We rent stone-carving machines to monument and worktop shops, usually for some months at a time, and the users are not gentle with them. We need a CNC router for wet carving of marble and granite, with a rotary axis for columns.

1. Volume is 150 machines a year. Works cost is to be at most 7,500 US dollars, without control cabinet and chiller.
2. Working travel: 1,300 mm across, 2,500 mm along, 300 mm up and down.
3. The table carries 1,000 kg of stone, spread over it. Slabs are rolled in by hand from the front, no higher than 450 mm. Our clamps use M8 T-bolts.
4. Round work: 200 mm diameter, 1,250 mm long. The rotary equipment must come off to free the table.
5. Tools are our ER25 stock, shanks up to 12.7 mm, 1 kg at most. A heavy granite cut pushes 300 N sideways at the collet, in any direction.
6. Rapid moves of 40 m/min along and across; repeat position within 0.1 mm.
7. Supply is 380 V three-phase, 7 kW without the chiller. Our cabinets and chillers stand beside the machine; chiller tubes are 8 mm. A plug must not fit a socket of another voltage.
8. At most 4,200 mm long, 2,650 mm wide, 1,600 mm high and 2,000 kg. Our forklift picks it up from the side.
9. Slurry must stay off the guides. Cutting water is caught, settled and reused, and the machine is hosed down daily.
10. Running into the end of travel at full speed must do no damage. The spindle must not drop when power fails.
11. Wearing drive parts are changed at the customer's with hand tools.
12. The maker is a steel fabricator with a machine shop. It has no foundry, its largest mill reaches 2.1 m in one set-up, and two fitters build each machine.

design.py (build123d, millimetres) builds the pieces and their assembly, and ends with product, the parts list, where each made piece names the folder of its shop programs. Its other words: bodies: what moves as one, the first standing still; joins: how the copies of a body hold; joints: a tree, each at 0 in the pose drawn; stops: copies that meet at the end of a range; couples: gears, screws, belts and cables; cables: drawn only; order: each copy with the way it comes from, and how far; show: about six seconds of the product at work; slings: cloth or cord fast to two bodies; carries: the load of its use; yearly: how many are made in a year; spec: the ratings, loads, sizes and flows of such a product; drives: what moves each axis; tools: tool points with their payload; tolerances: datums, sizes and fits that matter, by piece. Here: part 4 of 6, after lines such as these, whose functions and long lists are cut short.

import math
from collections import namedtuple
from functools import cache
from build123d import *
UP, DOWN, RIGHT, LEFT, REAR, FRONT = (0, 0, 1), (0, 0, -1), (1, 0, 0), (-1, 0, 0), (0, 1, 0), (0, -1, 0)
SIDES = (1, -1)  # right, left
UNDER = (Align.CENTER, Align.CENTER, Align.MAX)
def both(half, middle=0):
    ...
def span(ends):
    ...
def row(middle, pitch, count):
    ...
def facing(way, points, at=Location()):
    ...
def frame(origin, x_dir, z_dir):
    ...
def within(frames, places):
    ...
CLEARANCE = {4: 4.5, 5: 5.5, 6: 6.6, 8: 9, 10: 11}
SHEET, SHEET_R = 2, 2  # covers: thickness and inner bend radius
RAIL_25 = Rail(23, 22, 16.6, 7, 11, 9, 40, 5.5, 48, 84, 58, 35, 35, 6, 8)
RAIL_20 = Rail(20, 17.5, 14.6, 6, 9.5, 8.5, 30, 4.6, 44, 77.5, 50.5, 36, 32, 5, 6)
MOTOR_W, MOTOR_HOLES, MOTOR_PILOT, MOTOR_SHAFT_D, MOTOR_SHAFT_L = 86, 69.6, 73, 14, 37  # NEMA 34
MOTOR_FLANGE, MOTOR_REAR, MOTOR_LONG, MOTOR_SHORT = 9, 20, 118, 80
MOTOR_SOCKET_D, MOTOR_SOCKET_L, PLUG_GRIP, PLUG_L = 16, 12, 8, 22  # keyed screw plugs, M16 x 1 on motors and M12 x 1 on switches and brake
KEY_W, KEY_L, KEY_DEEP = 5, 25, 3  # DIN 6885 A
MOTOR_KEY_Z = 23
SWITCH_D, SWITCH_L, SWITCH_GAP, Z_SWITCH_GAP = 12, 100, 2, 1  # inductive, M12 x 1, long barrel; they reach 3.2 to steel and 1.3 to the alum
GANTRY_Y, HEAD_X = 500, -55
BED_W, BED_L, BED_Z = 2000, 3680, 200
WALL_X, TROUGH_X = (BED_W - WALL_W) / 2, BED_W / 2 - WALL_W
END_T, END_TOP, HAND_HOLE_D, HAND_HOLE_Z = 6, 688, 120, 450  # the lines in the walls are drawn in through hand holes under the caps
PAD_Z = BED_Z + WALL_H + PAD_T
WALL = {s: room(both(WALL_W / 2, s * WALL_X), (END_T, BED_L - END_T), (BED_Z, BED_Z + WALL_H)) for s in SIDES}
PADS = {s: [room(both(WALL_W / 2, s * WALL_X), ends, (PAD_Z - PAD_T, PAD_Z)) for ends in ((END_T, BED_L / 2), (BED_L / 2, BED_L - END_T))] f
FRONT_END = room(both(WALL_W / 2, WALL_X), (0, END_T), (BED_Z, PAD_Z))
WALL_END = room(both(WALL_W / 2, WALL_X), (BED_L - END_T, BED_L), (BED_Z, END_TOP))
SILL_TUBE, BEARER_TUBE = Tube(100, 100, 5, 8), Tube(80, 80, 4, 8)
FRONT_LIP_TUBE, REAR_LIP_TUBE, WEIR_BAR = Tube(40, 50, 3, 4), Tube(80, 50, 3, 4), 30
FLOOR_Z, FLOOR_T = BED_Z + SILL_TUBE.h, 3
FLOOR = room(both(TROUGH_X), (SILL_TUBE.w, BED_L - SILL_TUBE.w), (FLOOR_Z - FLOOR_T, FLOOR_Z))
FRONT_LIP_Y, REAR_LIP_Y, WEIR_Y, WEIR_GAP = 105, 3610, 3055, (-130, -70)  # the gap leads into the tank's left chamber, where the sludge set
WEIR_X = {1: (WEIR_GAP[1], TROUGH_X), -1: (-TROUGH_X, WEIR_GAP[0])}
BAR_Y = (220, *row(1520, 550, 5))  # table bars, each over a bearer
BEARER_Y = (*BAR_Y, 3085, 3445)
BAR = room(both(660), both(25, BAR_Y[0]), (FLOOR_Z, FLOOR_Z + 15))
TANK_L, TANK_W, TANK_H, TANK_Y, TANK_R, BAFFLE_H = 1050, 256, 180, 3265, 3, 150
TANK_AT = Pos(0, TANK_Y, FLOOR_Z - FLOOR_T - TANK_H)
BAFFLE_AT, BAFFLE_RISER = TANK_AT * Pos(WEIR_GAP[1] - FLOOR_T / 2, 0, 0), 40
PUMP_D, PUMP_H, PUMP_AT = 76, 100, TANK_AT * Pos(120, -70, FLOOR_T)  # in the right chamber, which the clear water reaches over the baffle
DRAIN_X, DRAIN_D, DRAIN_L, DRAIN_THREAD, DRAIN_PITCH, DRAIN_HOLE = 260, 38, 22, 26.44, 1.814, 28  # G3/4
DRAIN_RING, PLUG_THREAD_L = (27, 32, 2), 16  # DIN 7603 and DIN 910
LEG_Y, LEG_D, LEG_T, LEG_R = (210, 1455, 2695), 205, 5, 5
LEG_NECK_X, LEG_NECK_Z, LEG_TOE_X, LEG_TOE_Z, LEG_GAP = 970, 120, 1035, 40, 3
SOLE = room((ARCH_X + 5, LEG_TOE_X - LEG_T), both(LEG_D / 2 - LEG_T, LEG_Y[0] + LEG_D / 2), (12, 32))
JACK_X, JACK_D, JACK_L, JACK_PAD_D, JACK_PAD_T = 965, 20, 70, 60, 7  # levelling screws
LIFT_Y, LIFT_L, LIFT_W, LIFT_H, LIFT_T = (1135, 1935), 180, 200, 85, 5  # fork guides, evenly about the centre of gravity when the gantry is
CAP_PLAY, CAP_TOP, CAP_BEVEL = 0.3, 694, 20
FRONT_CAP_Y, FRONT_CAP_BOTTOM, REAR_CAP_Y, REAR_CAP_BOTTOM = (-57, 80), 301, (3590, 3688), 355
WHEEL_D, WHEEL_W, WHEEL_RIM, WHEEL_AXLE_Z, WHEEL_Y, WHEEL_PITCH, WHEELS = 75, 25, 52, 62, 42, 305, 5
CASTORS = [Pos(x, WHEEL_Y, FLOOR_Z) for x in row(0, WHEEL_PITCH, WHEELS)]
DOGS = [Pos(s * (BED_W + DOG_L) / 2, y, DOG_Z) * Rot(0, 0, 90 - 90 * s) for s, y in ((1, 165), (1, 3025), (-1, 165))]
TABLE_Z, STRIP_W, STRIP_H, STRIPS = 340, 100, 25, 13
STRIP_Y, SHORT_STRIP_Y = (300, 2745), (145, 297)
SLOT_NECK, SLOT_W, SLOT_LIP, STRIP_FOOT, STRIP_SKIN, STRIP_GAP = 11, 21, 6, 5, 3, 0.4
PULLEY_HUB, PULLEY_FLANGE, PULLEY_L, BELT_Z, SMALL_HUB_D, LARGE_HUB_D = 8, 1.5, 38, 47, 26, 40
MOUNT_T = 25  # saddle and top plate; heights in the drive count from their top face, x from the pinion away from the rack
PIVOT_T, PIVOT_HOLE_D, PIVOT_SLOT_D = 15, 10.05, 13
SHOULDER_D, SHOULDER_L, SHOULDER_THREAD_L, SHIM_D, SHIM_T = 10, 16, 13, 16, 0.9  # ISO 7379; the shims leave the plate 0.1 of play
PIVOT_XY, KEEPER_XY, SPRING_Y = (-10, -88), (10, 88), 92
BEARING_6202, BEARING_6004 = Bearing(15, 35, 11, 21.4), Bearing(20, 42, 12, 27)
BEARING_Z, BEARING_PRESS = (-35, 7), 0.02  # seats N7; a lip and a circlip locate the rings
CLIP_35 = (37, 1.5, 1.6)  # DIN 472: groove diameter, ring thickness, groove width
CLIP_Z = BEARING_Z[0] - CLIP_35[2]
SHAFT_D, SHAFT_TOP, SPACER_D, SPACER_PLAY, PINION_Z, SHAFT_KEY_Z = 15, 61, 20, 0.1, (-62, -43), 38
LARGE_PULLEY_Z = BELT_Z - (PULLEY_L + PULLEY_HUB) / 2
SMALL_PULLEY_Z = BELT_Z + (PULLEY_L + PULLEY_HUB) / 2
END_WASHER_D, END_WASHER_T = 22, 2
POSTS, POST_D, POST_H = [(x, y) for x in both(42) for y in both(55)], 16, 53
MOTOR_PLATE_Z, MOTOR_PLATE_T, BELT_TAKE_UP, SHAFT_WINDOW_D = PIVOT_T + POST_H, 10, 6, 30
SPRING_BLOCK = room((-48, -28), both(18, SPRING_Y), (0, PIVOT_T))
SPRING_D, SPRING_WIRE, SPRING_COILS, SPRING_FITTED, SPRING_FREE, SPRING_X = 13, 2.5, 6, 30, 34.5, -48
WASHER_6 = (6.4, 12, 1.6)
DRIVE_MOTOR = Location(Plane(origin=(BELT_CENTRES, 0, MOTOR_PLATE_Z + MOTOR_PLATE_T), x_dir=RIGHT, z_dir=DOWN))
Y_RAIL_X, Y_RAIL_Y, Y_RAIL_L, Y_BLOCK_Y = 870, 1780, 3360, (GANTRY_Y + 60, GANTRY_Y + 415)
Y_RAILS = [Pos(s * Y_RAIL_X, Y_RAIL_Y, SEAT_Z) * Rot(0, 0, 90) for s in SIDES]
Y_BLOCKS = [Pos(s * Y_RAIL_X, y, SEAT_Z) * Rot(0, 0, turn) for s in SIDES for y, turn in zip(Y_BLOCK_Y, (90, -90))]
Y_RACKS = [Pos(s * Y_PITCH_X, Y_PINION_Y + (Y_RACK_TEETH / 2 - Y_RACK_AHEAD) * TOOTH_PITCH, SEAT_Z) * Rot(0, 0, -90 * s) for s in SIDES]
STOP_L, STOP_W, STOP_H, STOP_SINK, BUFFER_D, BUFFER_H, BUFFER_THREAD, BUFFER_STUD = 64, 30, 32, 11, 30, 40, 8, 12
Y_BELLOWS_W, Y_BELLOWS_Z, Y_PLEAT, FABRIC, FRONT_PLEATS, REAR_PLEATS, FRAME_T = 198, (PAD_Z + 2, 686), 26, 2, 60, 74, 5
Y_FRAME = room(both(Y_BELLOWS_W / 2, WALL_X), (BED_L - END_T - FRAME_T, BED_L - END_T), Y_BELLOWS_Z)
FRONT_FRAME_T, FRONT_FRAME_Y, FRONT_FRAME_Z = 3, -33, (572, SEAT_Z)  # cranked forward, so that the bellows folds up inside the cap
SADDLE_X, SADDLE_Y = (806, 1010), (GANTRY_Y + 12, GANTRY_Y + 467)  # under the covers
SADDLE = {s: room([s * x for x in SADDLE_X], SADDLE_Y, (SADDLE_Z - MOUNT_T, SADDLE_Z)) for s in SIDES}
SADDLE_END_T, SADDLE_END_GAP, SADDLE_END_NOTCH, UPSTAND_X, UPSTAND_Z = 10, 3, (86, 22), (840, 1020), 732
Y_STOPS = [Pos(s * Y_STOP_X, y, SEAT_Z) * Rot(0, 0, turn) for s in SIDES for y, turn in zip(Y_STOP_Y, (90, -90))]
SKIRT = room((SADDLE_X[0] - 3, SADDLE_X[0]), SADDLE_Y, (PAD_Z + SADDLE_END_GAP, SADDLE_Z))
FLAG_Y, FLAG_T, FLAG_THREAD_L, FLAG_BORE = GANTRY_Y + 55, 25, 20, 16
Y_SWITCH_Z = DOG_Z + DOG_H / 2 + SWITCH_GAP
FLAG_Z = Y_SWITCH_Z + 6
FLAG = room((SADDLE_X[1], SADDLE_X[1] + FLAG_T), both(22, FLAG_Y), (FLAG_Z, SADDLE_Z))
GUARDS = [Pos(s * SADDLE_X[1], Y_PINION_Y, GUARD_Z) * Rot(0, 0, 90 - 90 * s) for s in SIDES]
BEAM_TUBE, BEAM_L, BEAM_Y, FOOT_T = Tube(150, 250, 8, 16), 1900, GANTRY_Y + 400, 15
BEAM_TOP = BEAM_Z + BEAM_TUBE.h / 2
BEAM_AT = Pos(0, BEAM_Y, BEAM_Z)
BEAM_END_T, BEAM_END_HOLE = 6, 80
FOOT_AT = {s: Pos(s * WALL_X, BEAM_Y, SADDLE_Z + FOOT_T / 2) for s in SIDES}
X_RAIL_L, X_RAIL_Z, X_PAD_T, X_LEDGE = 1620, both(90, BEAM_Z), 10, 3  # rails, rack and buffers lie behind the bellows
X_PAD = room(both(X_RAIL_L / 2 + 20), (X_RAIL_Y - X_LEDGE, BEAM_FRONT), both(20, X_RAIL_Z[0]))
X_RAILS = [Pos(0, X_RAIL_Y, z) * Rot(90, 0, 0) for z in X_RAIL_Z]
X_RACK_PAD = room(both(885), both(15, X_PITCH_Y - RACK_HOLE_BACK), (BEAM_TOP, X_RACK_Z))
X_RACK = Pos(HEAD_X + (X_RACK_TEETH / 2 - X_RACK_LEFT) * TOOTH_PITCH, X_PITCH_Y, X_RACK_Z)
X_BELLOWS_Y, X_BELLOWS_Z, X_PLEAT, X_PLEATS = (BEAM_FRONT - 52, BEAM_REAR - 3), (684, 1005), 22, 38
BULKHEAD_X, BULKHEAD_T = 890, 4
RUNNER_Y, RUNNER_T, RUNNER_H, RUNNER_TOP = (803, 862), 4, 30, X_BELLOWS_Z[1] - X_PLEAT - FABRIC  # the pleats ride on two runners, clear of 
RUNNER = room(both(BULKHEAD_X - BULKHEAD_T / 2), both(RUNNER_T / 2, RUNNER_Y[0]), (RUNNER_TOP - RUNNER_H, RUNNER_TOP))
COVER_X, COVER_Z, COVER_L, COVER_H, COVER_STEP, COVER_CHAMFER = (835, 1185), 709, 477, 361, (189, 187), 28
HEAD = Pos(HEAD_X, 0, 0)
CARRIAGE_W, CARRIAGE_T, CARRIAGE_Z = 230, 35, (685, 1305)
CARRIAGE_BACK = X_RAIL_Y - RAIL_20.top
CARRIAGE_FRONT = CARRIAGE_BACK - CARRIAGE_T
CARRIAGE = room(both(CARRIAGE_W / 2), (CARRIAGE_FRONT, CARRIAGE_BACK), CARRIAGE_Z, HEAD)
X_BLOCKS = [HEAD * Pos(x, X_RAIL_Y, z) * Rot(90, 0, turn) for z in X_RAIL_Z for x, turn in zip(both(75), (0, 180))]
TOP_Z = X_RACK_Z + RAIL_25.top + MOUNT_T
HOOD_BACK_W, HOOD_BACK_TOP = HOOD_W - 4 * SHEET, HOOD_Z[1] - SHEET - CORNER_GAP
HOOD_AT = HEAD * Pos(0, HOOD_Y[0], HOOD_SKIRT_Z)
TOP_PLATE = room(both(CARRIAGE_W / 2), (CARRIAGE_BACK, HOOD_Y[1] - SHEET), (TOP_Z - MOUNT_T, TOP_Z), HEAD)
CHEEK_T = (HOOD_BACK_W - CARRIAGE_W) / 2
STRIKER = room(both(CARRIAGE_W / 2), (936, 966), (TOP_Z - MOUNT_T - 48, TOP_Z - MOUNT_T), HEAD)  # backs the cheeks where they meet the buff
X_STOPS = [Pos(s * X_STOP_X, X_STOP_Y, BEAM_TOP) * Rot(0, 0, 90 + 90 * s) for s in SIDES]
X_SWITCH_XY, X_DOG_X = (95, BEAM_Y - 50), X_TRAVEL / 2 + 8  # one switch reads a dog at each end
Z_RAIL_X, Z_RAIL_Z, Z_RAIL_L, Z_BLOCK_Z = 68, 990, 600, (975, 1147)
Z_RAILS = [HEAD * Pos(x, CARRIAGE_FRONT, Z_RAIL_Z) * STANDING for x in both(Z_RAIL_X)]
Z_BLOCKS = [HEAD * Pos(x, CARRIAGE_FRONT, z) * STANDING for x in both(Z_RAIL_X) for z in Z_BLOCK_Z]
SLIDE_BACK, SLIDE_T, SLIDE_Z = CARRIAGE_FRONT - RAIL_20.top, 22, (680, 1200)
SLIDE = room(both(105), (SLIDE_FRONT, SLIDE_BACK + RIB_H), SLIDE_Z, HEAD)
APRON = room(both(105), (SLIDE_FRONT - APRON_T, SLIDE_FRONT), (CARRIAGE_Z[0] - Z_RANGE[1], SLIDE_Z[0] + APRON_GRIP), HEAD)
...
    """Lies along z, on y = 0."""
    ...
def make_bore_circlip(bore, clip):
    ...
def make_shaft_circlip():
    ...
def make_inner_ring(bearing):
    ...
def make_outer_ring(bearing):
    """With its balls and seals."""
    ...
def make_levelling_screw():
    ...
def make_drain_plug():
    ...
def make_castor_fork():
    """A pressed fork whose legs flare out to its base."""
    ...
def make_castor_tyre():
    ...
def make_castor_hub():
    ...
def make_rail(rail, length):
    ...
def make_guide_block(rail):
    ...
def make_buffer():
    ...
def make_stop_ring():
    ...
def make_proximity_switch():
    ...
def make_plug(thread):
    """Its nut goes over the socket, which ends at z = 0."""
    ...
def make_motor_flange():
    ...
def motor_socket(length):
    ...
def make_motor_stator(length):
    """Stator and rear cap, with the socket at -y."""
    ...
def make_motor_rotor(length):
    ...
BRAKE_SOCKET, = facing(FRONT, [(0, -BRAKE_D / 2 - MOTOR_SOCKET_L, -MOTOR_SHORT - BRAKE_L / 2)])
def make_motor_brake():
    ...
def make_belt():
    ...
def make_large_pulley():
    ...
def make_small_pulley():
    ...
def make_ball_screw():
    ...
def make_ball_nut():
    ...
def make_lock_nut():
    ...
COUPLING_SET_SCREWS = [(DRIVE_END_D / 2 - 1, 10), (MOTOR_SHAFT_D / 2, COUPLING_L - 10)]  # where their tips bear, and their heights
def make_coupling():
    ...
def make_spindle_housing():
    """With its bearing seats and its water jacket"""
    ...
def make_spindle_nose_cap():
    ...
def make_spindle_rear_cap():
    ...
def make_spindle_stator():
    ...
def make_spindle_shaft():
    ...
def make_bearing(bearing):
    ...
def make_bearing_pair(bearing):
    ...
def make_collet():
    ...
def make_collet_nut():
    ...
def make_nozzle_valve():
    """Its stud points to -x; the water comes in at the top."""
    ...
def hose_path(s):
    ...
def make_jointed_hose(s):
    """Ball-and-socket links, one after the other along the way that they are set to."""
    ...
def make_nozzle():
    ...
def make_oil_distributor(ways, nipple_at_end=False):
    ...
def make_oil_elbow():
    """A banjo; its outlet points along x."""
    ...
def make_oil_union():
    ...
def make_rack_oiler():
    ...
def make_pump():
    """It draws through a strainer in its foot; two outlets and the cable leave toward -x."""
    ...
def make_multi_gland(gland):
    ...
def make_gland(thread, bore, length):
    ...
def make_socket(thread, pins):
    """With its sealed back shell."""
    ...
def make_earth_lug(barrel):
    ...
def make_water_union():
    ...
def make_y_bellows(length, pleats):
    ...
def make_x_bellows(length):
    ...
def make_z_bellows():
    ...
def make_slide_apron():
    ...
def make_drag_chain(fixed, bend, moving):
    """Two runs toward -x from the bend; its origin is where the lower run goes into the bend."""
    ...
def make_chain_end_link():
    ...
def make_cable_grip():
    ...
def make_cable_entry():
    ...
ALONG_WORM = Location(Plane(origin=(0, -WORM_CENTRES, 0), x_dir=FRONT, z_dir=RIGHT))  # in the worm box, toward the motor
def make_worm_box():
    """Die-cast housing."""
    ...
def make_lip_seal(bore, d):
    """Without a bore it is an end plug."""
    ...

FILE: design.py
def make_worm():
    """z is its axis; the motor's shaft goes into its hollow end."""
    end, hollow = -WORM_FLANGE_X - 4, -WORM_FLANGE_X - MOTOR_SHAFT_L - 2
    with BuildPart() as worm:
        add(revolved([(0, -65), (9.97, -65), (9.97, -49.5), (12, -49.5), (12, -25), (WORM_D / 2, -25), (WORM_D / 2, 25), (13, 25), (13, 49.5), (12.47, 49.5), (12.47, end), (MOTOR_SHAFT_D / 2, end), (MOTOR_SHAFT_D / 2, hollow), (0, hollow)]))
        hub_keyway(MOTOR_SHAFT_D, KEY_W, 2.3, hollow, end)
    return worm.part


def make_worm_wheel():
    """Bronze rim on a hollow hub; its teeth aren't drawn."""
    half = [(ARBOR_D / 2, WORM_HUB_L / 2), (19.97, WORM_HUB_L / 2), (19.97, 24.5), (24, 24.5), (24, 9), (WORM_WHEEL_D / 2 - 10, 9), (WORM_WHEEL_D / 2 - 10, 14), (WORM_WHEEL_D / 2, 14)]
    with BuildPart() as wheel:
        add(revolved(half + [(r, -z) for r, z in half[::-1]]))
        hub_keyway(ARBOR_D, ARBOR_KEY[0], 3.3, *both(WORM_HUB_L / 2))
    return wheel.part


def make_chuck_body():
    with BuildPart() as chuck:
        add(ring(CHUCK_BORE, CHUCK_D, 0, CHUCK_T, 1.5))
        add(rod(CHUCK_RECESS[0], 0, CHUCK_RECESS[1]), mode=Mode.SUBTRACT)
        with Locations(*CHUCK_HOLES):
            add(rod(10, 0, 20), mode=Mode.SUBTRACT)
        with Locations((0, 0, CHUCK_T)), PolarLocations(CHUCK_D / 4, 3, JAW_ANGLES[0]):
            Box(CHUCK_D / 2, JAW_W, -2 * JAW_OUTLINE[0][1], mode=Mode.SUBTRACT)
        with Locations((0, 0, CHUCK_T / 2 - 4)), PolarLocations(CHUCK_D / 2, 3, JAW_ANGLES[0] + 60):  # sockets for the chuck key
            Cylinder(12, 6, rotation=(0, 90, 0), mode=Mode.SUBTRACT)
            Box(36, 12, 12, mode=Mode.SUBTRACT)
    return chuck.part


def make_chuck_jaw():
    with BuildPart() as jaw:
        extrude(Plane.XZ * outline(JAW_OUTLINE), amount=JAW_W / 2, both=True)
        chamfer(jaw.edges().filter_by(Axis.Z).group_by(Axis.X)[0], 9)
    return jaw.part


def round_rail_section(play=0):
    foot, r = ROUND_RAIL_W / 2, ROUND_RAIL_D / 2
    with BuildSketch() as section:
        add(outline([(-foot, 0), (foot, 0), (foot, ROUND_RAIL_FOOT), (9 + play, ROUND_RAIL_FOOT), (4 + play, ROUND_RAIL_H - r + 2), (-4 - play, ROUND_RAIL_H - r + 2), (-9 - play, ROUND_RAIL_FOOT), (-foot, ROUND_RAIL_FOOT)]))
        with Locations((0, ROUND_RAIL_H)):
            Circle(r + play / 20)
    return Plane.XZ * section.sketch


def make_round_rail():
    with BuildPart() as rail:
        extrude(round_rail_section(), amount=ROUND_RAIL_L / 2, both=True)
        clear(ROUND_RAILS[0], "Round rail screw")
    return rail.part


ROUND_BLOCK_SPOTS = [(x, y, ROUND_BLOCK) for x in both(ROUND_BLOCK_HOLES[0] / 2) for y in both(ROUND_BLOCK_HOLES[1] / 2)]


def make_round_rail_block():
    with BuildPart() as block:
        with Locations((0, 0, ROUND_BLOCK)):
            Box(ROUND_BLOCK, ROUND_BLOCK, 33, align=UNDER)
        extrude(round_rail_section(1), amount=ROUND_BLOCK, both=True, mode=Mode.SUBTRACT)
        with Locations(*ROUND_BLOCK_SPOTS):
            Hole(5 / 2, 10)
    return block.part


def make_lock_knob():
    with BuildPart() as knob:
        add(ring(0, KNOB_D, KNOB_STUD, KNOB_STUD + KNOB_L, 2))
        with Locations((0, 0, KNOB_STUD + KNOB_L)):
            Cylinder(KNOB_D / 2 - 5, 6, mode=Mode.SUBTRACT)
            with PolarLocations(KNOB_D / 2 + 1, 8):
                Cylinder(2.5, KNOB_L, align=UNDER, mode=Mode.SUBTRACT)
        add(revolved([(0, 0), (KNOB_THREAD / 2 - 0.6, 0), (KNOB_THREAD / 2, 0.6), (KNOB_THREAD / 2, KNOB_STUD), (0, KNOB_STUD)]))
    return knob.part


def make_lock_lever():
    """A flat lever that ratchets on its stud; it lies along x."""
    with BuildPart() as lever:
        add(ring(0, LEVER_HUB_D, KNOB_STUD, KNOB_STUD + KNOB_L, 1.5))
        with BuildSketch(Plane.XY.offset(KNOB_STUD + KNOB_L / 2)):
            SlotCenterPoint((LEVER_L / 2 - 3, 0), (LEVER_L - 6, 0), 12)
        extrude(amount=KNOB_L / 2 - 2)
        add(revolved([(0, 0), (KNOB_THREAD / 2 - 0.6, 0), (KNOB_THREAD / 2, 0.6), (KNOB_THREAD / 2, KNOB_STUD), (0, KNOB_STUD)]))
    return lever.part


def make_tailstock_body():
    """z is the quill's axis and y is up."""
    drop = ROTARY_Z - TAIL_SLIDE_Z[1]
    with BuildPart() as body:
        add(ring(0, TAIL_D, *both(TAIL_L / 2), 3))
        with BuildSketch(Plane.XZ.offset(drop)):
            RectangleRounded(*TAIL_FOOT[:2], 10)
        extrude(amount=-TAIL_FOOT[2])
        with BuildSketch(Plane.XZ):
            RectangleRounded(TAIL_WEB, TAIL_L - 24, 14)
        extrude(amount=drop)
        fillet(body.edges().filter_by(lambda edge: abs(edge.center().Y + drop - TAIL_FOOT[2]) < 0.01 and abs(edge.center().X) <= TAIL_WEB / 2 and abs(edge.center().Z) < TAIL_FOOT[1] / 2 - 1), 6)
        with Locations(*facing(REAR, [(0, TAIL_D / 2, 0)])):  # oil cup
            Cylinder(4, 4)
        add(rod(QUILL_D + 0.06, -TAIL_L / 2, TAIL_L / 2 - 14), mode=Mode.SUBTRACT)
        add(rod(12.1, 0, TAIL_L / 2), mode=Mode.SUBTRACT)
        clear(TAIL_AT, "Tailstock screw")
    return body.part


def make_quill():
    """With its Morse 2 centre."""
    return revolved([(0, -115), (9, -99.4), (9, -88), (QUILL_D / 2 - 1, -88), (QUILL_D / 2, -87), (QUILL_D / 2, 20), (6.1, 20), (6.1, -40), (0, -40)])


def make_handwheel():
    """With the quill's lead screw."""
    with BuildPart() as wheel:
        add(revolved([(0, -10), (6, -10), (6, 42), (10, 42), (10, TAIL_L / 2 - 14.1), (6, TAIL_L / 2 - 14.1), (6, TAIL_L / 2 + 0.1), (13, TAIL_L / 2 + 0.1), (13, HANDWHEEL_Z), (0, HANDWHEEL_Z)]))
        with Locations((0, 0, HANDWHEEL_Z - 4)):
            Torus(HANDWHEEL_D / 2 - 5, 5)
            with PolarLocations(HANDWHEEL_D / 4, 3, 90):
                Box(HANDWHEEL_D / 2 - 12, 7, 4)
    return wheel.part


# ---------------------------------------------------------------- where the copies stand


def pair(at, turn=(0, 0, 0)):
    """A place on the right, and its fellow on the left, turned so."""
    x, y, z = at.position
    return [at, Pos(-x, y, z) * Rot(*turn)]


def along_y(at, ys):
    return [Pos(0, y - at.position.Y, 0) * at for y in ys]


def raised(frames, *heights):
    return within(frames, [Pos(0, 0, z) for z in heights])


ABOUT_Y, ABOUT_Z = (0, 180, 0), (0, 0, 180)
LEG_MIDDLES = [y + LEG_D / 2 for y in LEG_Y]
LEG_PLATES = [Pos(0, y, 0) for middle in LEG_MIDDLES for y in both((LEG_D - LEG_T) / 2, middle)]
JACKS = [place for y in LEG_MIDDLES for place in pair(Pos(JACK_X, y, 0))]
DRAINS = [TANK_AT * Pos(x, 0, -DRAIN_L) for x in both(DRAIN_X)]
WHEEL_AXLES = within(CASTORS, facing(RIGHT, [(0, 0, WHEEL_AXLE_Z)]))
COVERS = pair(Pos(COVER_X[0], GANTRY_Y, COVER_Z))
DRIVE_MOTORS = within(DRIVES, [DRIVE_MOTOR])
DRIVE_STATORS = [at * Rot(0, 0, turn) for at, turn in zip(DRIVE_MOTORS, (0, 180, 0))]  # both Y motors have their socket to the rear
SMALL_PULLEYS = raised(DRIVE_MOTORS, MOTOR_PLATE_Z + MOTOR_PLATE_T - SMALL_PULLEY_Z)
MOTOR_KEY = Pos(0, MOTOR_SHAFT_D / 2 - KEY_DEEP, MOTOR_KEY_Z)
MESH_SPRINGS = within(DRIVES, facing(LEFT, [(SPRING_X, SPRING_Y, PIVOT_T / 2)]))
WORM_AT = ALONG_A * ALONG_WORM * Rot(*ABOUT_Z)
WORM_BEARING_Z, WHEEL_BEARING_Z, WHEEL_SEAL_Z = WORM_BOX_W / 2 - 22, 25, 45
WHEEL_SIDES = [ALONG_A, ALONG_A * Rot(*ABOUT_Y)]
FRONT_BELLOWS_Y = (FRONT_FRAME_Y, SADDLE_Y[0] - SADDLE_END_T)
REAR_BELLOWS_Y = (SADDLE_Y[1] + SADDLE_END_T, BED_L - END_T - FRAME_T)
LEFT_BELLOWS_X = (BULKHEAD_T / 2 - BULKHEAD_X, HEAD_X - HOOD_BACK_W / 2)
RIGHT_BELLOWS_X = (HEAD_X + HOOD_BACK_W / 2, BULKHEAD_X - BULKHEAD_T / 2)
Y_SWITCHES = pair(Pos(FLAG.at.position.X, FLAG_Y, Y_SWITCH_Z))
X_SWITCH = HEAD * Pos(*X_SWITCH_XY, BEAM_TOP + 8 + SWITCH_GAP)
SWITCHES = dict(zip(SOCKETS["Signal socket"], Y_SWITCHES + [X_SWITCH, Z_SWITCH, A_SWITCH]))
MOTOR_PLUGS = dict(zip(SOCKETS["Motor socket"], within(DRIVE_STATORS, [motor_socket(MOTOR_LONG)]) + within([Z_MOTOR, A_MOTOR], [motor_socket(MOTOR_SHORT)])))
SENSOR_PLUGS = {name: at * Pos(0, 0, SWITCH_L) for name, at in SWITCHES.items()} | {"brake": Z_MOTOR * BRAKE_SOCKET}
LUGS = {name: at * Pos(0, 0, EARTH_WASHER[2]) for name, at in EARTHS.items()}
PLACES = {name: screws.places for name, screws in SCREWS.items()} | {
    "Front bellows": [frame((s * WALL_X, FRONT_BELLOWS_Y[0], Y_BELLOWS_Z[0]), LEFT, REAR) for s in SIDES],
    "Rear bellows": [frame((s * WALL_X, REAR_BELLOWS_Y[0], Y_BELLOWS_Z[0]), LEFT, REAR) for s in SIDES],
    "Left beam bellows": [frame((LEFT_BELLOWS_X[0], X_BELLOWS_Y[0], X_BELLOWS_Z[0]), REAR, RIGHT)],
    "Right beam bellows": [frame((RIGHT_BELLOWS_X[0], X_BELLOWS_Y[0], X_BELLOWS_Z[0]), REAR, RIGHT)],
    "Slide bellows": [HEAD * Pos(0, SLIDE_BACK - Z_BELLOWS_DEEP - 1, SLIDE_Z[1])],
    "Y drag chain": [Y_CHAIN_AT],
    "X drag chain": [X_CHAIN_AT],
    "Y chain end link": [Y_CHAIN_AT * Pos(Y_CHAIN_Y[2] - Y_CHAIN_Y[1] + CHAIN_END / 2, 0, 2 * CHAIN_R)],
    "X chain end link": [X_CHAIN_AT * Pos(X_CHAIN_X[2] - X_CHAIN_X[1] + CHAIN_END / 2, 0, 2 * CHAIN_R)],
    # bed
    "Right wall": [WALL[1].at],
    "Left wall": [WALL[-1].at],
    "Right rail pad": [PADS[1][0].at],
    "Left rail pad": [PADS[-1][0].at],
    "Right rear rail pad": [PADS[1][1].at],
    "Left rear rail pad": [PADS[-1][1].at],
    "Front end plate": pair(FRONT_END.at),
    "Wall end plate": pair(WALL_END.at),
    "Front sill": [Pos(0, SILL_TUBE.w / 2, BED_Z + SILL_TUBE.h / 2)],
    "Rear sill": [Pos(0, BED_L - SILL_TUBE.w / 2, BED_Z + SILL_TUBE.h / 2)],
    "Bearer": [Pos(0, y, FLOOR_Z - FLOOR_T - BEARER_TUBE.h / 2) for y in BEARER_Y],
    "Front lip": [Pos(0, FRONT_LIP_Y, FLOOR_Z + FRONT_LIP_TUBE.h / 2)],
    "Rear lip": [Pos(0, REAR_LIP_Y, FLOOR_Z + REAR_LIP_TUBE.h / 2)],
    "Right weir": [Pos(sum(WEIR_X[1]) / 2, WEIR_Y, FLOOR_Z + WEIR_BAR / 2)],
    "Left weir": [Pos(sum(WEIR_X[-1]) / 2, WEIR_Y, FLOOR_Z + WEIR_BAR / 2)],
    "Trough floor": [FLOOR.at],
    "Tank": [TANK_AT],
    "Tank end": [TANK_AT * Pos((TANK_L + FLOOR_T) / 2, 0, 0)],
    "Left tank end": [TANK_AT * Pos(-(TANK_L + FLOOR_T) / 2, 0, 0)],
    "Tank baffle": [BAFFLE_AT],
    "Pump": [PUMP_AT],
    "Pump gland": PUMP_GLANDS,
    "Pump gland nut": raised(PUMP_GLANDS[:1], -FLOOR_T - GLAND_NUT_T),
    "Drain socket": DRAINS,
    "Drain sealing ring": within(DRAINS, [Rot(*ABOUT_Y)]),
    "Drain plug": within(DRAINS, [Pos(0, 0, -DRAIN_RING[2]) * Rot(*ABOUT_Y)]),
    "Table bar": along_y(BAR.at, BAR_Y),
    "Front leg plate": LEG_PLATES[:1],
    "Arched leg plate": LEG_PLATES[2::2],
    "Rear leg plate": LEG_PLATES[1::2],
    "Leg end": [place for y in LEG_MIDDLES for place in pair(Pos(LEG_NECK_X, y, 0), ABOUT_Z)],
    "Sole": [place for at in along_y(SOLE.at, LEG_MIDDLES) for place in pair(at, ABOUT_Z)],
    "Fork guide": [place for y in LIFT_Y for place in pair(Pos(WALL_X, y, BED_Z - LIFT_H))],
    "Wall tie pad": TIES[:1],
    "Transport strap": raised(TIES, TIE_PAD_T),
    "Levelling screw": JACKS,
    "Levelling nut": raised(JACKS, SOLE.at.position.Z + SOLE.size[2] / 2),
    "Right front cap": [Pos(WALL_X, FRONT_CAP_Y[0], (CAP_TOP + FRONT_CAP_BOTTOM) / 2)],
    "Left front cap": [Pos(-WALL_X, FRONT_CAP_Y[0], (CAP_TOP + FRONT_CAP_BOTTOM) / 2)],
    "Rear cap": pair(Pos(WALL_X, REAR_CAP_Y[1], REAR_CAP_BOTTOM)),
    "Table strip": [Pos(x, sum(STRIP_Y) / 2, TABLE_Z - STRIP_H) for x in row(0, STRIP_W, STRIPS)],
    "Short table strip": [Pos(x, sum(SHORT_STRIP_Y) / 2, TABLE_Z - STRIP_H) for x in row(0, STRIP_W, STRIPS)],
    "Castor fork": CASTORS,
    "Castor hub": WHEEL_AXLES,
    "Castor tyre": WHEEL_AXLES,
    "Dog": DOGS,

    "Buffer block": Y_STOPS + X_STOPS,
    "Buffer": within(Y_STOPS + X_STOPS, facing(RIGHT, [(0, 0, STOP_H / 2)])),
    "Bellows frame": pair(Y_FRAME.at),
    "Front bellows frame": pair(Pos(WALL_X, 0, 0)),
    "Y rack": Y_RACKS,
    "Y rail": Y_RAILS,
    "Y guide block": Y_BLOCKS,
    "Y chain tray": Y_TRAYS,
    "Cable grip": [GRIP_AT],
    "Connector box": [BOX_AT],
    **{piece: [PANEL[name] for name in names] for piece, names in SOCKETS.items()},
    "Spindle socket nut": raised([PANEL["spindle"]], -SHEET - PANEL_NUT_T),
    "Socket nut": raised([PANEL[name] for name in SOCKETS["Motor socket"]], -SHEET - PANEL_NUT_T),
    "Small socket nut": raised([*UNIONS.values(), *(PANEL[name] for name in SOCKETS["Signal socket"] + SOCKETS["Output socket"])], -SHEET - PANEL_NUT_T),
    "Cable entry": [ENTRY_AT],
    "Union bracket": [UNION_BRACKET_AT],
    "Water union": [*UNIONS.values()],
    "Wall gland": WALL_GLANDS,
    "Earth washer": [*EARTHS.values()],
    "Supply earth lug": [*LUGS.values()][:1],
    "Earth lug": [*LUGS.values()][1:],
    "Motor plug": [*MOTOR_PLUGS.values()],
    "Sensor plug": [*SENSOR_PLUGS.values()],
    "Oil elbow": Y_ELBOWS + X_ELBOWS + Z_ELBOWS,
    "Rack oiler": RACK_OILERS,
    # gantry
    "Right saddle": [SADDLE[1].at],
    "Left saddle": [SADDLE[-1].at],
    "Right saddle front": [Pos(WALL_X, SADDLE_Y[0] - SADDLE_END_T / 2, PAD_Z)],
    "Left saddle front": [Pos(-WALL_X, SADDLE_Y[0] - SADDLE_END_T / 2, PAD_Z)],
    "Saddle rear": pair(Pos(WALL_X, SADDLE_Y[1] + SADDLE_END_T / 2, PAD_Z)),
    "Saddle skirt": pair(SKIRT.at),
    "Switch bracket": pair(FLAG.at, ABOUT_Z),
    "Saddle oil distributor": SADDLE_OILERS,
    "Home switch": [*SWITCHES.values()],
    "Switch nut": [HEAD * Pos(*X_SWITCH_XY, z) for z in (TOP_Z - MOUNT_T - PANEL_NUT_T, TOP_Z)]
    + raised([Z_SWITCH], *(y - Z_SWITCH_Y for y in (CARRIAGE_FRONT - PANEL_NUT_T, CARRIAGE_BACK))) + raised(Y_SWITCHES, FLAG_Z - Y_SWITCH_Z - PANEL_NUT_T)
    + [A_BRACKET_AT * Pos(*A_SWITCH_XY, z) for z in (A_BRACKET_T, -PANEL_NUT_T)],
    "Belt guard": GUARDS,
    "Chain arm": [ARM_AT],
    "Beam": [BEAM_AT],
    "Beam end plate": pair(BEAM_AT * Pos((BEAM_L + BEAM_END_T) / 2, 0, 0)),
    "Beam tie pad": TIES[1:],
    "Right beam foot": [FOOT_AT[1]],
    "Left beam foot": [FOOT_AT[-1]],
    "Dowel": BEAM_DOWELS + BLOCK_DOWELS + CLAMP_DOWELS,
    "X rail pad": raised([X_PAD.at], 0, X_RAIL_Z[1] - X_RAIL_Z[0]),
    "X rack pad": [X_RACK_PAD.at],
    "Bulkhead": pair(BEAM_AT * Pos(BULKHEAD_X, 0, 0)),
    "Bellows runner": along_y(RUNNER.at, RUNNER_Y),
    "X rack": [X_RACK],
    "X rail": X_RAILS,
    "X guide block": X_BLOCKS,
    "X chain tray": [X_TRAY_AT],
    "Right cover": COVERS[:1],
    "Left cover": COVERS[1:],
    "Cover outer side": pair(COVERS[0] * Pos(span(COVER_X) - SHEET / 2, 0, 0)),
    "Cover inner side": pair(COVERS[0] * Pos(SHEET / 2, 0, 0)),
    # belt drives
    "Pivot plate": DRIVES,
    "Bearing housing": DRIVES,
    "Pinion shaft": DRIVES,
    "Pinion bearing inner ring": raised(DRIVES, *BEARING_Z),
    "Pinion bearing outer ring": raised(DRIVES, *BEARING_Z),
    "Housing circlip": raised(DRIVES, CLIP_Z),
    "Bearing spacer": raised(DRIVES, BEARING_Z[0] + BEARING_6202.width),
    "Pulley spacer": raised(DRIVES, BEARING_Z[1] + BEARING_6202.width),
    "Pinion key": within(DRIVES, [Pos(0, SHAFT_D / 2 - KEY_DEEP, SHAFT_KEY_Z)]),
    "Large pulley": raised(DRIVES, LARGE_PULLEY_Z),
    "End washer": raised(DRIVES, LARGE_PULLEY_Z + PULLEY_L),
    "Motor post": within(DRIVES, [Pos(x, y, PIVOT_T) for x, y in POSTS]),
    "Drive motor plate": raised(DRIVES, MOTOR_PLATE_Z),
    "Post washer": within(DRIVES, [Pos(x, y, MOTOR_PLATE_Z + MOTOR_PLATE_T) for x, y in POSTS]),
    "Drive motor flange": DRIVE_MOTORS,
    "Drive motor stator": DRIVE_STATORS,
    "Drive motor rotor": DRIVE_MOTORS,
    "Motor key": within(DRIVE_MOTORS + [Z_MOTOR, A_MOTOR], [MOTOR_KEY]),
    "Small pulley": SMALL_PULLEYS,
    "Pulley set screw": within(SMALL_PULLEYS, facing(RIGHT, [(SMALL_HUB_D / 2, 0, PULLEY_HUB / 2)])),
    "Belt": raised(DRIVES, BELT_Z),
    "Shoulder screw": SHOULDER_SCREWS,
    "Shim pack": raised(SHOULDER_SCREWS, PIVOT_T - SHOULDER_L),
    "Spring block": within(DRIVES, [SPRING_BLOCK.at]),
    "Mesh spring": MESH_SPRINGS,
    "Spring washer": raised(MESH_SPRINGS, SPRING_FITTED),
    # head
    "Carriage": [CARRIAGE.at],
    "Top plate": [TOP_PLATE.at],
    "Striker": [STRIKER.at],
    "Carriage oil distributor": [CARRIAGE_OILER],
    "Right cheek": [HEAD * Pos((CARRIAGE_W + CHEEK_T) / 2, CARRIAGE_BACK, TOP_Z)],
    "Left cheek": [HEAD * Pos(-(CARRIAGE_W + CHEEK_T) / 2, CARRIAGE_BACK, TOP_Z)],
    "Z rail": Z_RAILS,
    "Z guide block": Z_BLOCKS,
    "Z motor plate": [Z_MOTOR_PLATE.at],
    "Z motor flange": [Z_MOTOR],
    "Z motor stator": [Z_MOTOR],
    "Z motor rotor": [Z_MOTOR],
    "Z motor brake": [Z_MOTOR],
    "Upper bearing block": [UPPER_BLOCK.at],
    "Lower bearing block": [LOWER_BLOCK.at],
    "Thrust bearing inner ring": raised([SCREW_AT], SCREW_Z[1], SCREW_Z[1] + BEARING_6004.width),
    "Thrust bearing outer ring": raised([SCREW_AT], SCREW_Z[1], SCREW_Z[1] + BEARING_6004.width),
    "Tail bearing inner ring": raised([SCREW_AT], SCREW_Z[0] - BEARING_6004.width),
    "Tail bearing outer ring": raised([SCREW_AT], SCREW_Z[0] - BEARING_6004.width),
    "Thrust cap": [THRUST_CAP.at],
    "Shaft circlip": raised([SCREW_AT], SCREW_Z[0] - BEARING_6004.width - 1.25),
    "Ball screw": raised([SCREW_AT], SCREW_Z[0]),
    "Ball nut": raised([SCREW_AT], NUT_Z),
    "Oil union": within(raised([SCREW_AT], NUT_Z), facing(FRONT, [NUT_OIL_PORT])),
    "Stop ring": raised([SCREW_AT], *STOP_RING_Z),
    "Screw spacer": raised([SCREW_AT], SCREW_SPACER_Z[0]),
    "Lock nut": raised([SCREW_AT], SCREW_SPACER_Z[1]),
    "Coupling": raised([SCREW_AT], COUPLING_Z[0]),
    "Coupling set screw": facing(RIGHT, [(tip + COUPLING_SCREW_L, 0, COUPLING_Z[0] + z) for tip, z in COUPLING_SET_SCREWS], SCREW_AT),
    "Nut housing": [NUT_HOUSING.at],
    "Slide plate": [SLIDE.at],
    "Slide apron": [APRON.at],
    "Apron strip": [APRON_STRIP.at],
    "Clamp base": [CLAMP_AT],
    "Clamp cap": [CLAMP_AT],
    "Spindle housing": [SPINDLE_AT],
    "Spindle nose cap": [SPINDLE_AT],
    "Spindle rear cap": [SPINDLE_AT],
    "Spindle stator": [SPINDLE_AT],
    "Spindle shaft": [SPINDLE_AT],
    "Spindle front bearing": raised([SPINDLE_AT], SPINDLE_BEARING_Z[0]),
    "Spindle rear bearing": raised([SPINDLE_AT], SPINDLE_BEARING_Z[1]),
    "Collet": [SPINDLE_AT],
    "Collet nut": [SPINDLE_AT],
    "Nozzle valve": VALVES,
    "Right jointed hose": VALVES[:1],
    "Left jointed hose": VALVES[1:],
    "Nozzle": [at * Location(Plane(origin=hose_path(s) @ 1, z_dir=hose_path(s) % 1)) for s, at in zip(SIDES, VALVES)],
    "Conduit bracket": [BRACKET_AT],
    "Conduit gland": CONDUIT_GLANDS,
    "Gland nut": [CONDUIT_GLANDS[0] * Pos(0, 0, -BRACKET_T - GLAND_NUT_T), CONDUIT_GLANDS[1] * Pos(0, 0, -CHEEK_T - GLAND_NUT_T)],
    "Oil distributor": [SLIDE_OILER],
    "Oil distributor nut": within(SCREWS["Oil distributor screw"].places[:2], facing(DOWN, [(0, 0, -OILER_SIZE[2] - BRACKET_T)])),
    "Hood front": [HOOD_AT],
    "Hood back": [HOOD_AT],
    "Right hood side": [HOOD_AT * Pos((HOOD_BACK_W + SHEET) / 2, 0, 0)],
    "Left hood side": [HOOD_AT * Pos(-(HOOD_BACK_W + SHEET) / 2, 0, 0)],
    # rotary set
    "Rotary base": [ROTARY_BASE.at],
    "Pedestal": [PEDESTAL.at],
    "Worm box": [ALONG_A],
    "Worm box nut": within(SCREWS["Worm box screw"].places, facing(DOWN, [(0, 0, TABLE_Z - ROTARY_Z - WORM_BOX_Z[0] - WORM_FOOT_T)])),
    "Worm": [WORM_AT],
    "Worm wheel": [ALONG_A],
    "Wheel bearing": raised(WHEEL_SIDES, WHEEL_BEARING_Z),
    "Wheel seal": raised(WHEEL_SIDES, WHEEL_SEAL_Z),
    "Worm input bearing": raised([WORM_AT], WORM_BEARING_Z),
    "Worm end bearing": raised([WORM_AT * Rot(*ABOUT_Y)], WORM_BEARING_Z),
    "Worm seal": raised([WORM_AT], WORM_BOX_W / 2 - SEAL_W),
    "Worm end plug": [WORM_AT * Pos(0, 0, -WORM_BOX_W / 2)],
    "A motor flange": [A_MOTOR],
    "A motor stator": [A_MOTOR],
    "A motor rotor": [A_MOTOR],
    "Arbor": [ALONG_A],
    "Arbor key": [ALONG_A * Pos(0, ARBOR_D / 2 - ARBOR_KEY_DEEP, ARBOR_KEY_Z)],
    "Arbor washer": raised([ALONG_A], -WORM_HUB_L / 2 - ARBOR_WASHER[2]),
    "Backplate": raised([ALONG_A], ARBOR_LEVELS[3]),
    "A home dog nut": raised(SCREWS["A home dog screw"].places, -NUT_8[2]),
    "A switch bracket": [A_BRACKET_AT],
    "Chuck body": raised([ALONG_A], CHUCK_Z),
    "Chuck jaw": [ALONG_A * Pos(0, 0, CHUCK_Z + CHUCK_T) * Rot(0, 0, angle) for angle in JAW_ANGLES],
    "Round rail": ROUND_RAILS,
    "Round rail block": ROUND_BLOCKS,
    "Tail slide": [TAIL_SLIDE.at],
    "Lock block": LOCKS,
    "Lock knob": LOCK_KNOBS[:1],
    "Lock lever": [frame(LOCK_KNOBS[1].position, REAR, LEFT) * Rot(0, 0, -LEVER_TILT)],
    "Tail post": TAIL_POSTS,
    "Tailstock body": [TAIL_AT],
    "Quill": [TAIL_AT],
    "Handwheel": [TAIL_AT],
    "Strap": STRAPS,
    "T-bolt": [Pos(x, y, TABLE_Z - SLOT_LIP) for _, x, y in CLAMPINGS],
    "Wing nut": [Pos(x, y, BASE_Z + STRAP_T) for _, x, y in CLAMPINGS],
}


def copies(name, piece):
    return [at * piece for at in PLACES[name]]


def screwed(name):
    return copies(name, make_screw(*SCREWS[name][:3]))


if __name__ == "__main__":
    assembly = Compound(children=[
        *copies("Front bellows", make_y_bellows(span(FRONT_BELLOWS_Y), FRONT_PLEATS)),  # Front bellows
        *copies("Rear bellows", make_y_bellows(span(REAR_BELLOWS_Y), REAR_PLEATS)),  # Rear bellows
        *copies("Left beam bellows", make_x_bellows(span(LEFT_BELLOWS_X))),  # Left beam bellows
        *copies("Right beam bellows", make_x_bellows(span(RIGHT_BELLOWS_X))),  # Right beam bellows
        *copies("Slide bellows", make_z_bellows()),  # Slide bellows
        *copies("Y drag chain", make_drag_chain(*Y_CHAIN_Y)),  # Y drag chain
        *copies("X drag chain", make_drag_chain(*X_CHAIN_X)),  # X drag chain
        *copies("Y chain end link", make_chain_end_link()),  # Y chain end link
        *copies("X chain end link", make_chain_end_link()),  # X chain end link
        *copies("Right wall", make_right_wall()),  # Right wall
        *copies("Left wall", make_left_wall()),  # Left wall
        *copies("Right rail pad", make_right_rail_pad()),  # Right rail pad
        *copies("Left rail pad", make_left_rail_pad()),  # Left rail pad
        *copies("Right rear rail pad", make_right_rear_rail_pad()),  # Right rear rail pad
        *copies("Left rear rail pad", make_left_rear_rail_pad()),  # Left rear rail pad
        *copies("Front end plate", make_front_end_plate()),  # Front end plate
        *copies("Wall end plate", make_wall_end_plate()),  # Wall end plate
        *copies("Front sill", make_front_sill()),  # Front sill
        *copies("Rear sill", make_rear_sill()),  # Rear sill
        *copies("Bearer", make_bearer()),  # Bearer
        *copies("Front lip", make_front_lip()),  # Front lip
        *copies("Rear lip", make_rear_lip()),  # Rear lip
        *copies("Right weir", make_right_weir()),  # Right weir
        *copies("Left weir", make_left_weir()),  # Left weir
        *copies("Trough floor", make_trough_floor()),  # Trough floor
        *copies("Tank", make_tank()),  # Tank
        *copies("Tank end", make_tank_end()),  # Tank end
        *copies("Left tank end", make_left_tank_end()),  # Left tank end
        *copies("Tank baffle", make_tank_baffle()),  # Tank baffle
        *copies("Pump", make_pump()),  # Pump
        *copies("Pump gland", make_multi_gland(PUMP_GLAND)),  # Pump gland
        *copies("Pump gland nut", make_nut(PUMP_GLAND.thread, 30, GLAND_NUT_T)),  # Pump gland nut
        *copies("Drain socket", make_drain_socket()),  # Drain socket
        *copies("Drain sealing ring", make_washer(*DRAIN_RING)),  # Drain sealing ring
        *copies("Drain plug", make_drain_plug()),  # Drain plug
        *copies("Table bar", make_table_bar()),  # Table bar
        *copies("Front leg plate", make_front_leg_plate()),  # Front leg plate
        *copies("Arched leg plate", make_arched_leg_plate()),  # Arched leg plate
        *copies("Rear leg plate", make_rear_leg_plate()),  # Rear leg plate
        *copies("Leg end", make_leg_end()),  # Leg end
        *copies("Sole", make_sole()),  # Sole
        *copies("Fork guide", make_fork_guide()),  # Fork guide
        *copies("Wall tie pad", make_wall_tie_pad()),  # Wall tie pad
        *copies("Transport strap", make_transport_strap()),  # Transport strap
        *copies("Levelling screw", make_levelling_screw()),  # Levelling screw
        *copies("Levelling nut", make_nut(JACK_D, 30, 18)),  # Levelling nut
        *copies("Right front cap", make_right_front_cap()),  # Right front cap
        *copies("Left front cap", make_left_front_cap()),  # Left front cap
        *copies("Rear cap", make_rear_cap()),  # Rear cap
        *copies("Table strip", make_table_strip()),  # Table strip
        *copies("Short table strip", make_short_table_strip()),  # Short table strip
        *copies("Castor fork", make_castor_fork()),  # Castor fork
        *copies("Castor hub", make_castor_hub()),  # Castor hub
        *copies("Castor tyre", make_castor_tyre()),  # Castor tyre
        *copies("Dog", make_dog()),  # Dog
        *copies("Buffer block", make_buffer_block()),  # Buffer block
        *copies("Buffer", make_buffer()),  # Buffer
        *copies("Bellows frame", make_bellows_frame()),  # Bellows frame
        *copies("Front bellows frame", make_front_bellows_frame()),  # Front bellows frame
        *copies("Y rack", make_y_rack()),  # Y rack
        *copies("Y rail", make_rail(RAIL_25, Y_RAIL_L)),  # Y rail
        *copies("Y guide block", make_guide_block(RAIL_25)),  # Y guide block
        *copies("Y chain tray", make_y_chain_tray()),  # Y chain tray
        *copies("Cable grip", make_cable_grip()),  # Cable grip
        *copies("Connector box", make_connector_box()),  # Connector box
        *copies("Motor socket", make_socket(POWER_THREAD, 4)),  # Motor socket
        *copies("Spindle socket", make_socket(SPINDLE_THREAD, 4)),  # Spindle socket
        *copies("Signal socket", make_socket(SIGNAL_THREAD, 3)),  # Signal socket
        *copies("Output socket", make_socket(SIGNAL_THREAD, 2)),  # Output socket
        *copies("Cable entry", make_cable_entry()),  # Cable entry
        *copies("Union bracket", make_union_bracket()),  # Union bracket
        *copies("Water union", make_water_union()),  # Water union
        *copies("Spindle socket nut", make_nut(SPINDLE_THREAD, 33, PANEL_NUT_T)),  # Spindle socket nut
        *copies("Socket nut", make_nut(POWER_THREAD, 24, PANEL_NUT_T)),  # Socket nut
        *copies("Small socket nut", make_nut(SIGNAL_THREAD, 19, PANEL_NUT_T)),  # Small socket nut
        *copies("Wall gland", make_multi_gland(MOTOR_GLAND)),  # Wall gland
        *copies("Supply earth lug", make_earth_lug(8)),  # Supply earth lug
        *copies("Earth lug", make_earth_lug(6.6)),  # Earth lug
        *copies("Earth washer", make_washer(*EARTH_WASHER)),  # Earth washer
        *copies("Motor plug", make_plug(MOTOR_SOCKET_D)),  # Motor plug
        *copies("Sensor plug", make_plug(SWITCH_D)),  # Sensor plug
        *copies("Oil elbow", make_oil_elbow()),  # Oil elbow
        *copies("Rack oiler", make_rack_oiler()),  # Rack oiler
        *copies("Right saddle", make_right_saddle()),  # Right saddle
        *copies("Left saddle", make_left_saddle()),  # Left saddle
        *copies("Right saddle front", make_right_saddle_front()),  # Right saddle front
        *copies("Left saddle front", make_left_saddle_front()),  # Left saddle front
        *copies("Saddle rear", make_saddle_rear()),  # Saddle rear
        *copies("Saddle skirt", make_saddle_skirt()),  # Saddle skirt
        *copies("Switch bracket", make_switch_bracket()),  # Switch bracket
        *copies("Saddle oil distributor", make_oil_distributor(3)),  # Saddle oil distributor
        *copies("Home switch", make_proximity_switch()),  # Home switch
        *copies("Switch nut", make_nut(SWITCH_D, 17, PANEL_NUT_T)),  # Switch nut
        *copies("Belt guard", make_belt_guard()),  # Belt guard
        *copies("Chain arm", make_chain_arm()),  # Chain arm
        *copies("Beam", make_beam()),  # Beam
        *copies("Beam end plate", make_beam_end_plate()),  # Beam end plate
        *copies("Beam tie pad", make_beam_tie_pad()),  # Beam tie pad
        *copies("Right beam foot", make_right_beam_foot()),  # Right beam foot
        *copies("Left beam foot", make_left_beam_foot()),  # Left beam foot
        *copies("Dowel", make_dowel()),  # Dowel
        *copies("X rail pad", make_x_rail_pad()),  # X rail pad
        *copies("X rack pad", make_x_rack_pad()),  # X rack pad

        *copies("Bulkhead", make_bulkhead()),  # Bulkhead
        *copies("Bellows runner", make_bellows_runner()),  # Bellows runner
        *copies("X rack", make_x_rack()),  # X rack
        *copies("X rail", make_rail(RAIL_20, X_RAIL_L)),  # X rail
        *copies("X guide block", make_guide_block(RAIL_20)),  # X guide block
        *copies("X chain tray", make_x_chain_tray()),  # X chain tray
        *copies("Right cover", make_right_cover()),  # Right cover
        *copies("Left cover", make_left_cover()),  # Left cover
        *copies("Cover outer side", make_cover_outer_side()),  # Cover outer side
        *copies("Cover inner side", make_cover_inner_side()),  # Cover inner side
        *copies("Pivot plate", make_pivot_plate()),  # Pivot plate
        *copies("Bearing housing", make_bearing_housing()),  # Bearing housing
        *copies("Pinion shaft", make_pinion_shaft()),  # Pinion shaft
        *copies("Pinion bearing inner ring", make_inner_ring(BEARING_6202)),  # Pinion bearing inner ring
        *copies("Pinion bearing outer ring", make_outer_ring(BEARING_6202)),  # Pinion bearing outer ring
        *copies("Housing circlip", make_bore_circlip(BEARING_6202.outside, CLIP_35)),  # Housing circlip
        *copies("Bearing spacer", make_bearing_spacer()),  # Bearing spacer
        *copies("Pulley spacer", make_pulley_spacer()),  # Pulley spacer
        *copies("Pinion key", make_key(KEY_W, KEY_W, KEY_L)),  # Pinion key
        *copies("Large pulley", make_large_pulley()),  # Large pulley
        *copies("End washer", make_washer(CLEARANCE[6], END_WASHER_D, END_WASHER_T)),  # End washer
        *copies("Motor post", make_motor_post()),  # Motor post
        *copies("Drive motor plate", make_drive_motor_plate()),  # Drive motor plate
        *copies("Post washer", make_washer(*WASHER_6)),  # Post washer
        *copies("Drive motor flange", make_motor_flange()),  # Drive motor flange
        *copies("Drive motor stator", make_motor_stator(MOTOR_LONG)),  # Drive motor stator
        *copies("Drive motor rotor", make_motor_rotor(MOTOR_LONG)),  # Drive motor rotor
        *copies("Motor key", make_key(KEY_W, KEY_W, KEY_L)),  # Motor key
        *copies("Small pulley", make_small_pulley()),  # Small pulley
        *copies("Pulley set screw", make_set_screw(5, (SMALL_HUB_D - MOTOR_SHAFT_D) / 2)),  # Pulley set screw
        *copies("Belt", make_belt()),  # Belt
        *copies("Shoulder screw", make_shoulder_screw()),  # Shoulder screw
        *copies("Shim pack", make_washer(SHOULDER_D + 0.1, SHIM_D, SHIM_T)),  # Shim pack
        *copies("Spring block", make_spring_block()),  # Spring block
        *copies("Mesh spring", make_mesh_spring()),  # Mesh spring
        *copies("Spring washer", make_washer(*WASHER_6)),  # Spring washer
        *copies("Carriage", make_carriage()),  # Carriage
        *copies("Top plate", make_top_plate()),  # Top plate
        *copies("Striker", make_striker()),  # Striker
        *copies("Carriage oil distributor", make_oil_distributor(5, nipple_at_end=True)),  # Carriage oil distributor
        *copies("Right cheek", make_right_cheek()),  # Right cheek
        *copies("Left cheek", make_left_cheek()),  # Left cheek
        *copies("Z rail", make_rail(RAIL_20, Z_RAIL_L)),  # Z rail
        *copies("Z guide block", make_guide_block(RAIL_20)),  # Z guide block
        *copies("Z motor plate", make_z_motor_plate()),  # Z motor plate
        *copies("Z motor flange", make_motor_flange()),  # Z motor flange
        *copies("Z motor stator", make_motor_stator(MOTOR_SHORT)),  # Z motor stator
        *copies("Z motor rotor", make_motor_rotor(MOTOR_SHORT)),  # Z motor rotor
        *copies("Z motor brake", make_motor_brake()),  # Z motor brake
        *copies("Upper bearing block", make_upper_bearing_block()),  # Upper bearing block
        *copies("Lower bearing block", make_lower_bearing_block()),  # Lower bearing block
        *copies("Thrust bearing inner ring", make_inner_ring(BEARING_6004)),  # Thrust bearing inner ring
        *copies("Thrust bearing outer ring", make_outer_ring(BEARING_6004)),  # Thrust bearing outer ring
        *copies("Tail bearing inner ring", make_inner_ring(BEARING_6004)),  # Tail bearing inner ring
        *copies("Tail bearing outer ring", make_outer_ring(BEARING_6004)),  # Tail bearing outer ring
        *copies("Thrust cap", make_thrust_cap()),  # Thrust cap
        *copies("Shaft circlip", make_shaft_circlip()),  # Shaft circlip
        *copies("Ball screw", make_ball_screw()),  # Ball screw
        *copies("Ball nut", make_ball_nut()),  # Ball nut
        *copies("Oil union", make_oil_union()),  # Oil union
        *copies("Stop ring", make_stop_ring()),  # Stop ring
        *copies("Screw spacer", make_screw_spacer()),  # Screw spacer
        *copies("Lock nut", make_lock_nut()),  # Lock nut
        *copies("Coupling", make_coupling()),  # Coupling
        *copies("Coupling set screw", make_set_screw(6, COUPLING_SCREW_L)),  # Coupling set screw
        *copies("Nut housing", make_nut_housing()),  # Nut housing
        *copies("Slide plate", make_slide_plate()),  # Slide plate
        *copies("Slide apron", make_slide_apron()),  # Slide apron
        *copies("Apron strip", make_apron_strip()),  # Apron strip
        *copies("Clamp base", make_clamp_base()),  # Clamp base
        *copies("Clamp cap", make_clamp_cap()),  # Clamp cap
        *copies("Spindle housing", make_spindle_housing()),  # Spindle housing
        *copies("Spindle nose cap", make_spindle_nose_cap()),  # Spindle nose cap
        *copies("Spindle rear cap", make_spindle_rear_cap()),  # Spindle rear cap
        *copies("Spindle stator", make_spindle_stator()),  # Spindle stator
        *copies("Spindle shaft", make_spindle_shaft()),  # Spindle shaft
        *copies("Spindle front bearing", make_bearing_pair(BEARING_7008)),  # Spindle front bearing
        *copies("Spindle rear bearing", make_bearing(BEARING_7005)),  # Spindle rear bearing
        *copies("Collet", make_collet()),  # Collet
        *copies("Collet nut", make_collet_nut()),  # Collet nut
        *copies("Nozzle valve", make_nozzle_valve()),  # Nozzle valve
        *copies("Right jointed hose", make_jointed_hose(1)),  # Right jointed hose
        *copies("Left jointed hose", make_jointed_hose(-1)),  # Left jointed hose
        *copies("Nozzle", make_nozzle()),  # Nozzle
        *copies("Conduit bracket", make_conduit_bracket()),  # Conduit bracket
        *copies("Conduit gland", make_gland(GLAND_THREAD, CONDUIT_BORE, GLAND_L)),  # Conduit gland
        *copies("Gland nut", make_nut(GLAND_THREAD, 46, GLAND_NUT_T)),  # Gland nut
        *copies("Oil distributor", make_oil_distributor(5)),  # Oil distributor
        *copies("Oil distributor nut", make_insert_nut(5, 8, 4.7, 6.2)),  # Oil distributor nut
        *copies("Hood front", make_hood_front()),  # Hood front
        *copies("Hood back", make_hood_back()),  # Hood back
        *copies("Right hood side", make_right_hood_side()),  # Right hood side
        *copies("Left hood side", make_left_hood_side()),  # Left hood side
        *copies("Rotary base", make_rotary_base()),  # Rotary base
        *copies("Pedestal", make_pedestal()),  # Pedestal
        *copies("Worm box", make_worm_box()),  # Worm box
        *copies("Worm box nut", make_insert_nut(8, 13, 6.8, 9.2)),  # Worm box nut
        *copies("Worm", make_worm()),  # Worm
        *copies("Worm wheel", make_worm_wheel()),  # Worm wheel
        *copies("Wheel bearing", make_bearing(BEARING_7008)),  # Wheel bearing
        *copies("Wheel seal", make_lip_seal(BEARING_7008.bore, BEARING_7008.outside)),  # Wheel seal
        *copies("Worm input bearing", make_bearing(BEARING_7005)),  # Worm input bearing
        *copies("Worm end bearing", make_bearing(BEARING_6204)),  # Worm end bearing
        *copies("Worm seal", make_lip_seal(BEARING_7005.bore, BEARING_7005.outside)),  # Worm seal
        *copies("Worm end plug", make_lip_seal(0, BEARING_6204.outside)),  # Worm end plug
        *copies("A motor flange", make_motor_flange()),  # A motor flange
        *copies("A motor stator", make_motor_stator(MOTOR_SHORT)),  # A motor stator
        *copies("A motor rotor", make_motor_rotor(MOTOR_SHORT)),  # A motor rotor
        *copies("Arbor", make_arbor()),  # Arbor
        *copies("Arbor key", make_key(*ARBOR_KEY)),  # Arbor key
        *copies("Arbor washer", make_washer(*ARBOR_WASHER)),  # Arbor washer
        *copies("Backplate", make_backplate()),  # Backplate
        *copies("A home dog nut", make_nut(*NUT_8)),  # A home dog nut
        *copies("A switch bracket", make_a_switch_bracket()),  # A switch bracket
        *copies("Chuck body", make_chuck_body()),  # Chuck body
        *copies("Chuck jaw", make_chuck_jaw()),  # Chuck jaw
        *copies("Round rail", make_round_rail()),  # Round rail
        *copies("Round rail block", make_round_rail_block()),  # Round rail block
        *copies("Tail slide", make_tail_slide()),  # Tail slide
        *copies("Lock block", make_lock_block()),  # Lock block
        *copies("Lock knob", make_lock_knob()),  # Lock knob
        *copies("Lock lever", make_lock_lever()),  # Lock lever
        *copies("Tail post", make_tail_post()),  # Tail post
        *copies("Tailstock body", make_tailstock_body()),  # Tailstock body
        *copies("Quill", make_quill()),  # Quill
        *copies("Handwheel", make_handwheel()),  # Handwheel
        *copies("Strap", make_strap()),  # Strap
        *copies("T-bolt", make_t_bolt()),  # T-bolt
        *copies("Wing nut", make_wing_nut()),  # Wing nut
        *screwed("Y rail screw"),  # Y rail screw
        *screwed("Y rack screw"),  # Y rack screw
        *screwed("Y stop screw"),  # Y stop screw
        *screwed("Y frame screw"),  # Y frame screw
        *screwed("Front frame screw"),  # Front frame screw
        *screwed("Dog screw"),  # Dog screw
        *screwed("Transport screw"),  # Transport screw
        *screwed("Front cap screw"),  # Front cap screw
        *screwed("Rear cap screw"),  # Rear cap screw
        *screwed("Castor screw"),  # Castor screw
        *screwed("Table screw"),  # Table screw
        *screwed("Y tray screw"),  # Y tray screw
        *screwed("Connector box screw"),  # Connector box screw
        *screwed("Cable entry screw"),  # Cable entry screw
        *screwed("Union bracket screw"),  # Union bracket screw
        *screwed("Earth screw"),  # Earth screw
        *screwed("Y chain fixed screw"),  # Y chain fixed screw
        *screwed("Cable grip screw"),  # Cable grip screw
        *screwed("Saddle screw"),  # Saddle screw
        *screwed("Saddle end screw"),  # Saddle end screw
        *screwed("Skirt screw"),  # Skirt screw
        *screwed("Switch bracket screw"),  # Switch bracket screw
        *screwed("Belt guard screw"),  # Belt guard screw
        *screwed("Chain arm screw"),  # Chain arm screw
        *screwed("Y chain moving screw"),  # Y chain moving screw
        *screwed("Beam screw"),  # Beam screw
        *screwed("X rail screw"),  # X rail screw
        *screwed("X rack screw"),  # X rack screw
        *screwed("X stop screw"),  # X stop screw
        *screwed("X home dog screw"),  # X home dog screw
        *screwed("X tray screw"),  # X tray screw
        *screwed("X chain fixed screw"),  # X chain fixed screw
        *screwed("Cover screw"),  # Cover screw
        *screwed("Housing screw"),  # Housing screw
        *screwed("Post screw"),  # Post screw
        *screwed("Drive motor screw"),  # Drive motor screw
        *screwed("Pulley screw"),  # Pulley screw
        *screwed("Spring block screw"),  # Spring block screw
        *screwed("Tension screw"),  # Tension screw
        *screwed("Carriage screw"),  # Carriage screw
        *screwed("Top plate screw"),  # Top plate screw
        *screwed("Striker screw"),  # Striker screw
        *screwed("Cheek screw"),  # Cheek screw
        *screwed("X chain moving screw"),  # X chain moving screw
        *screwed("Z rail screw"),  # Z rail screw
        *screwed("Bearing block screw"),  # Bearing block screw
        *screwed("Thrust cap screw"),  # Thrust cap screw
        *screwed("Z motor plate screw"),  # Z motor plate screw
        *screwed("Z motor screw"),  # Z motor screw
        *screwed("Hood screw"),  # Hood screw
        *screwed("Hood back screw"),  # Hood back screw
        *screwed("Ball nut screw"),  # Ball nut screw
        *screwed("Slide screw"),  # Slide screw
        *screwed("Apron screw"),  # Apron screw
        *screwed("Nut housing screw"),  # Nut housing screw
        *screwed("Clamp foot screw"),  # Clamp foot screw
        *screwed("Clamp screw"),  # Clamp screw
        *screwed("Conduit bracket screw"),  # Conduit bracket screw
        *screwed("Oil distributor screw"),  # Oil distributor screw
        *screwed("Worm box screw"),  # Worm box screw
        *screwed("A motor screw"),  # A motor screw
        *screwed("Arbor screw"),  # Arbor screw
        *screwed("Backplate screw"),  # Backplate screw
        *screwed("Chuck screw"),  # Chuck screw
        *screwed("A home dog screw"),  # A home dog screw
        *screwed("A switch bracket screw"),  # A switch bracket screw
        *screwed("Round rail screw"),  # Round rail screw
        *screwed("Tail post screw"),  # Tail post screw
        *screwed("Tail slide screw"),  # Tail slide screw
        *screwed("Lock block screw"),  # Lock block screw
        *screwed("Tailstock screw"),  # Tailstock screw
        *screwed("Heel screw"),  # Heel screw
    ])


# ---------------------------------------------------------------- the pieces

STEEL, THIN_STEEL, ALLOY, PROFILE, C45 = "mild steel S235", "steel DC01", "aluminium 6061-T6", "aluminium 6063-T6", "steel C45"
BLUE, YELLOW, BLACK, GREY, BLACKENED = "#1f5fa8 paint", "#e0b010 paint", "black paint", "dark grey paint", "blackened steel"
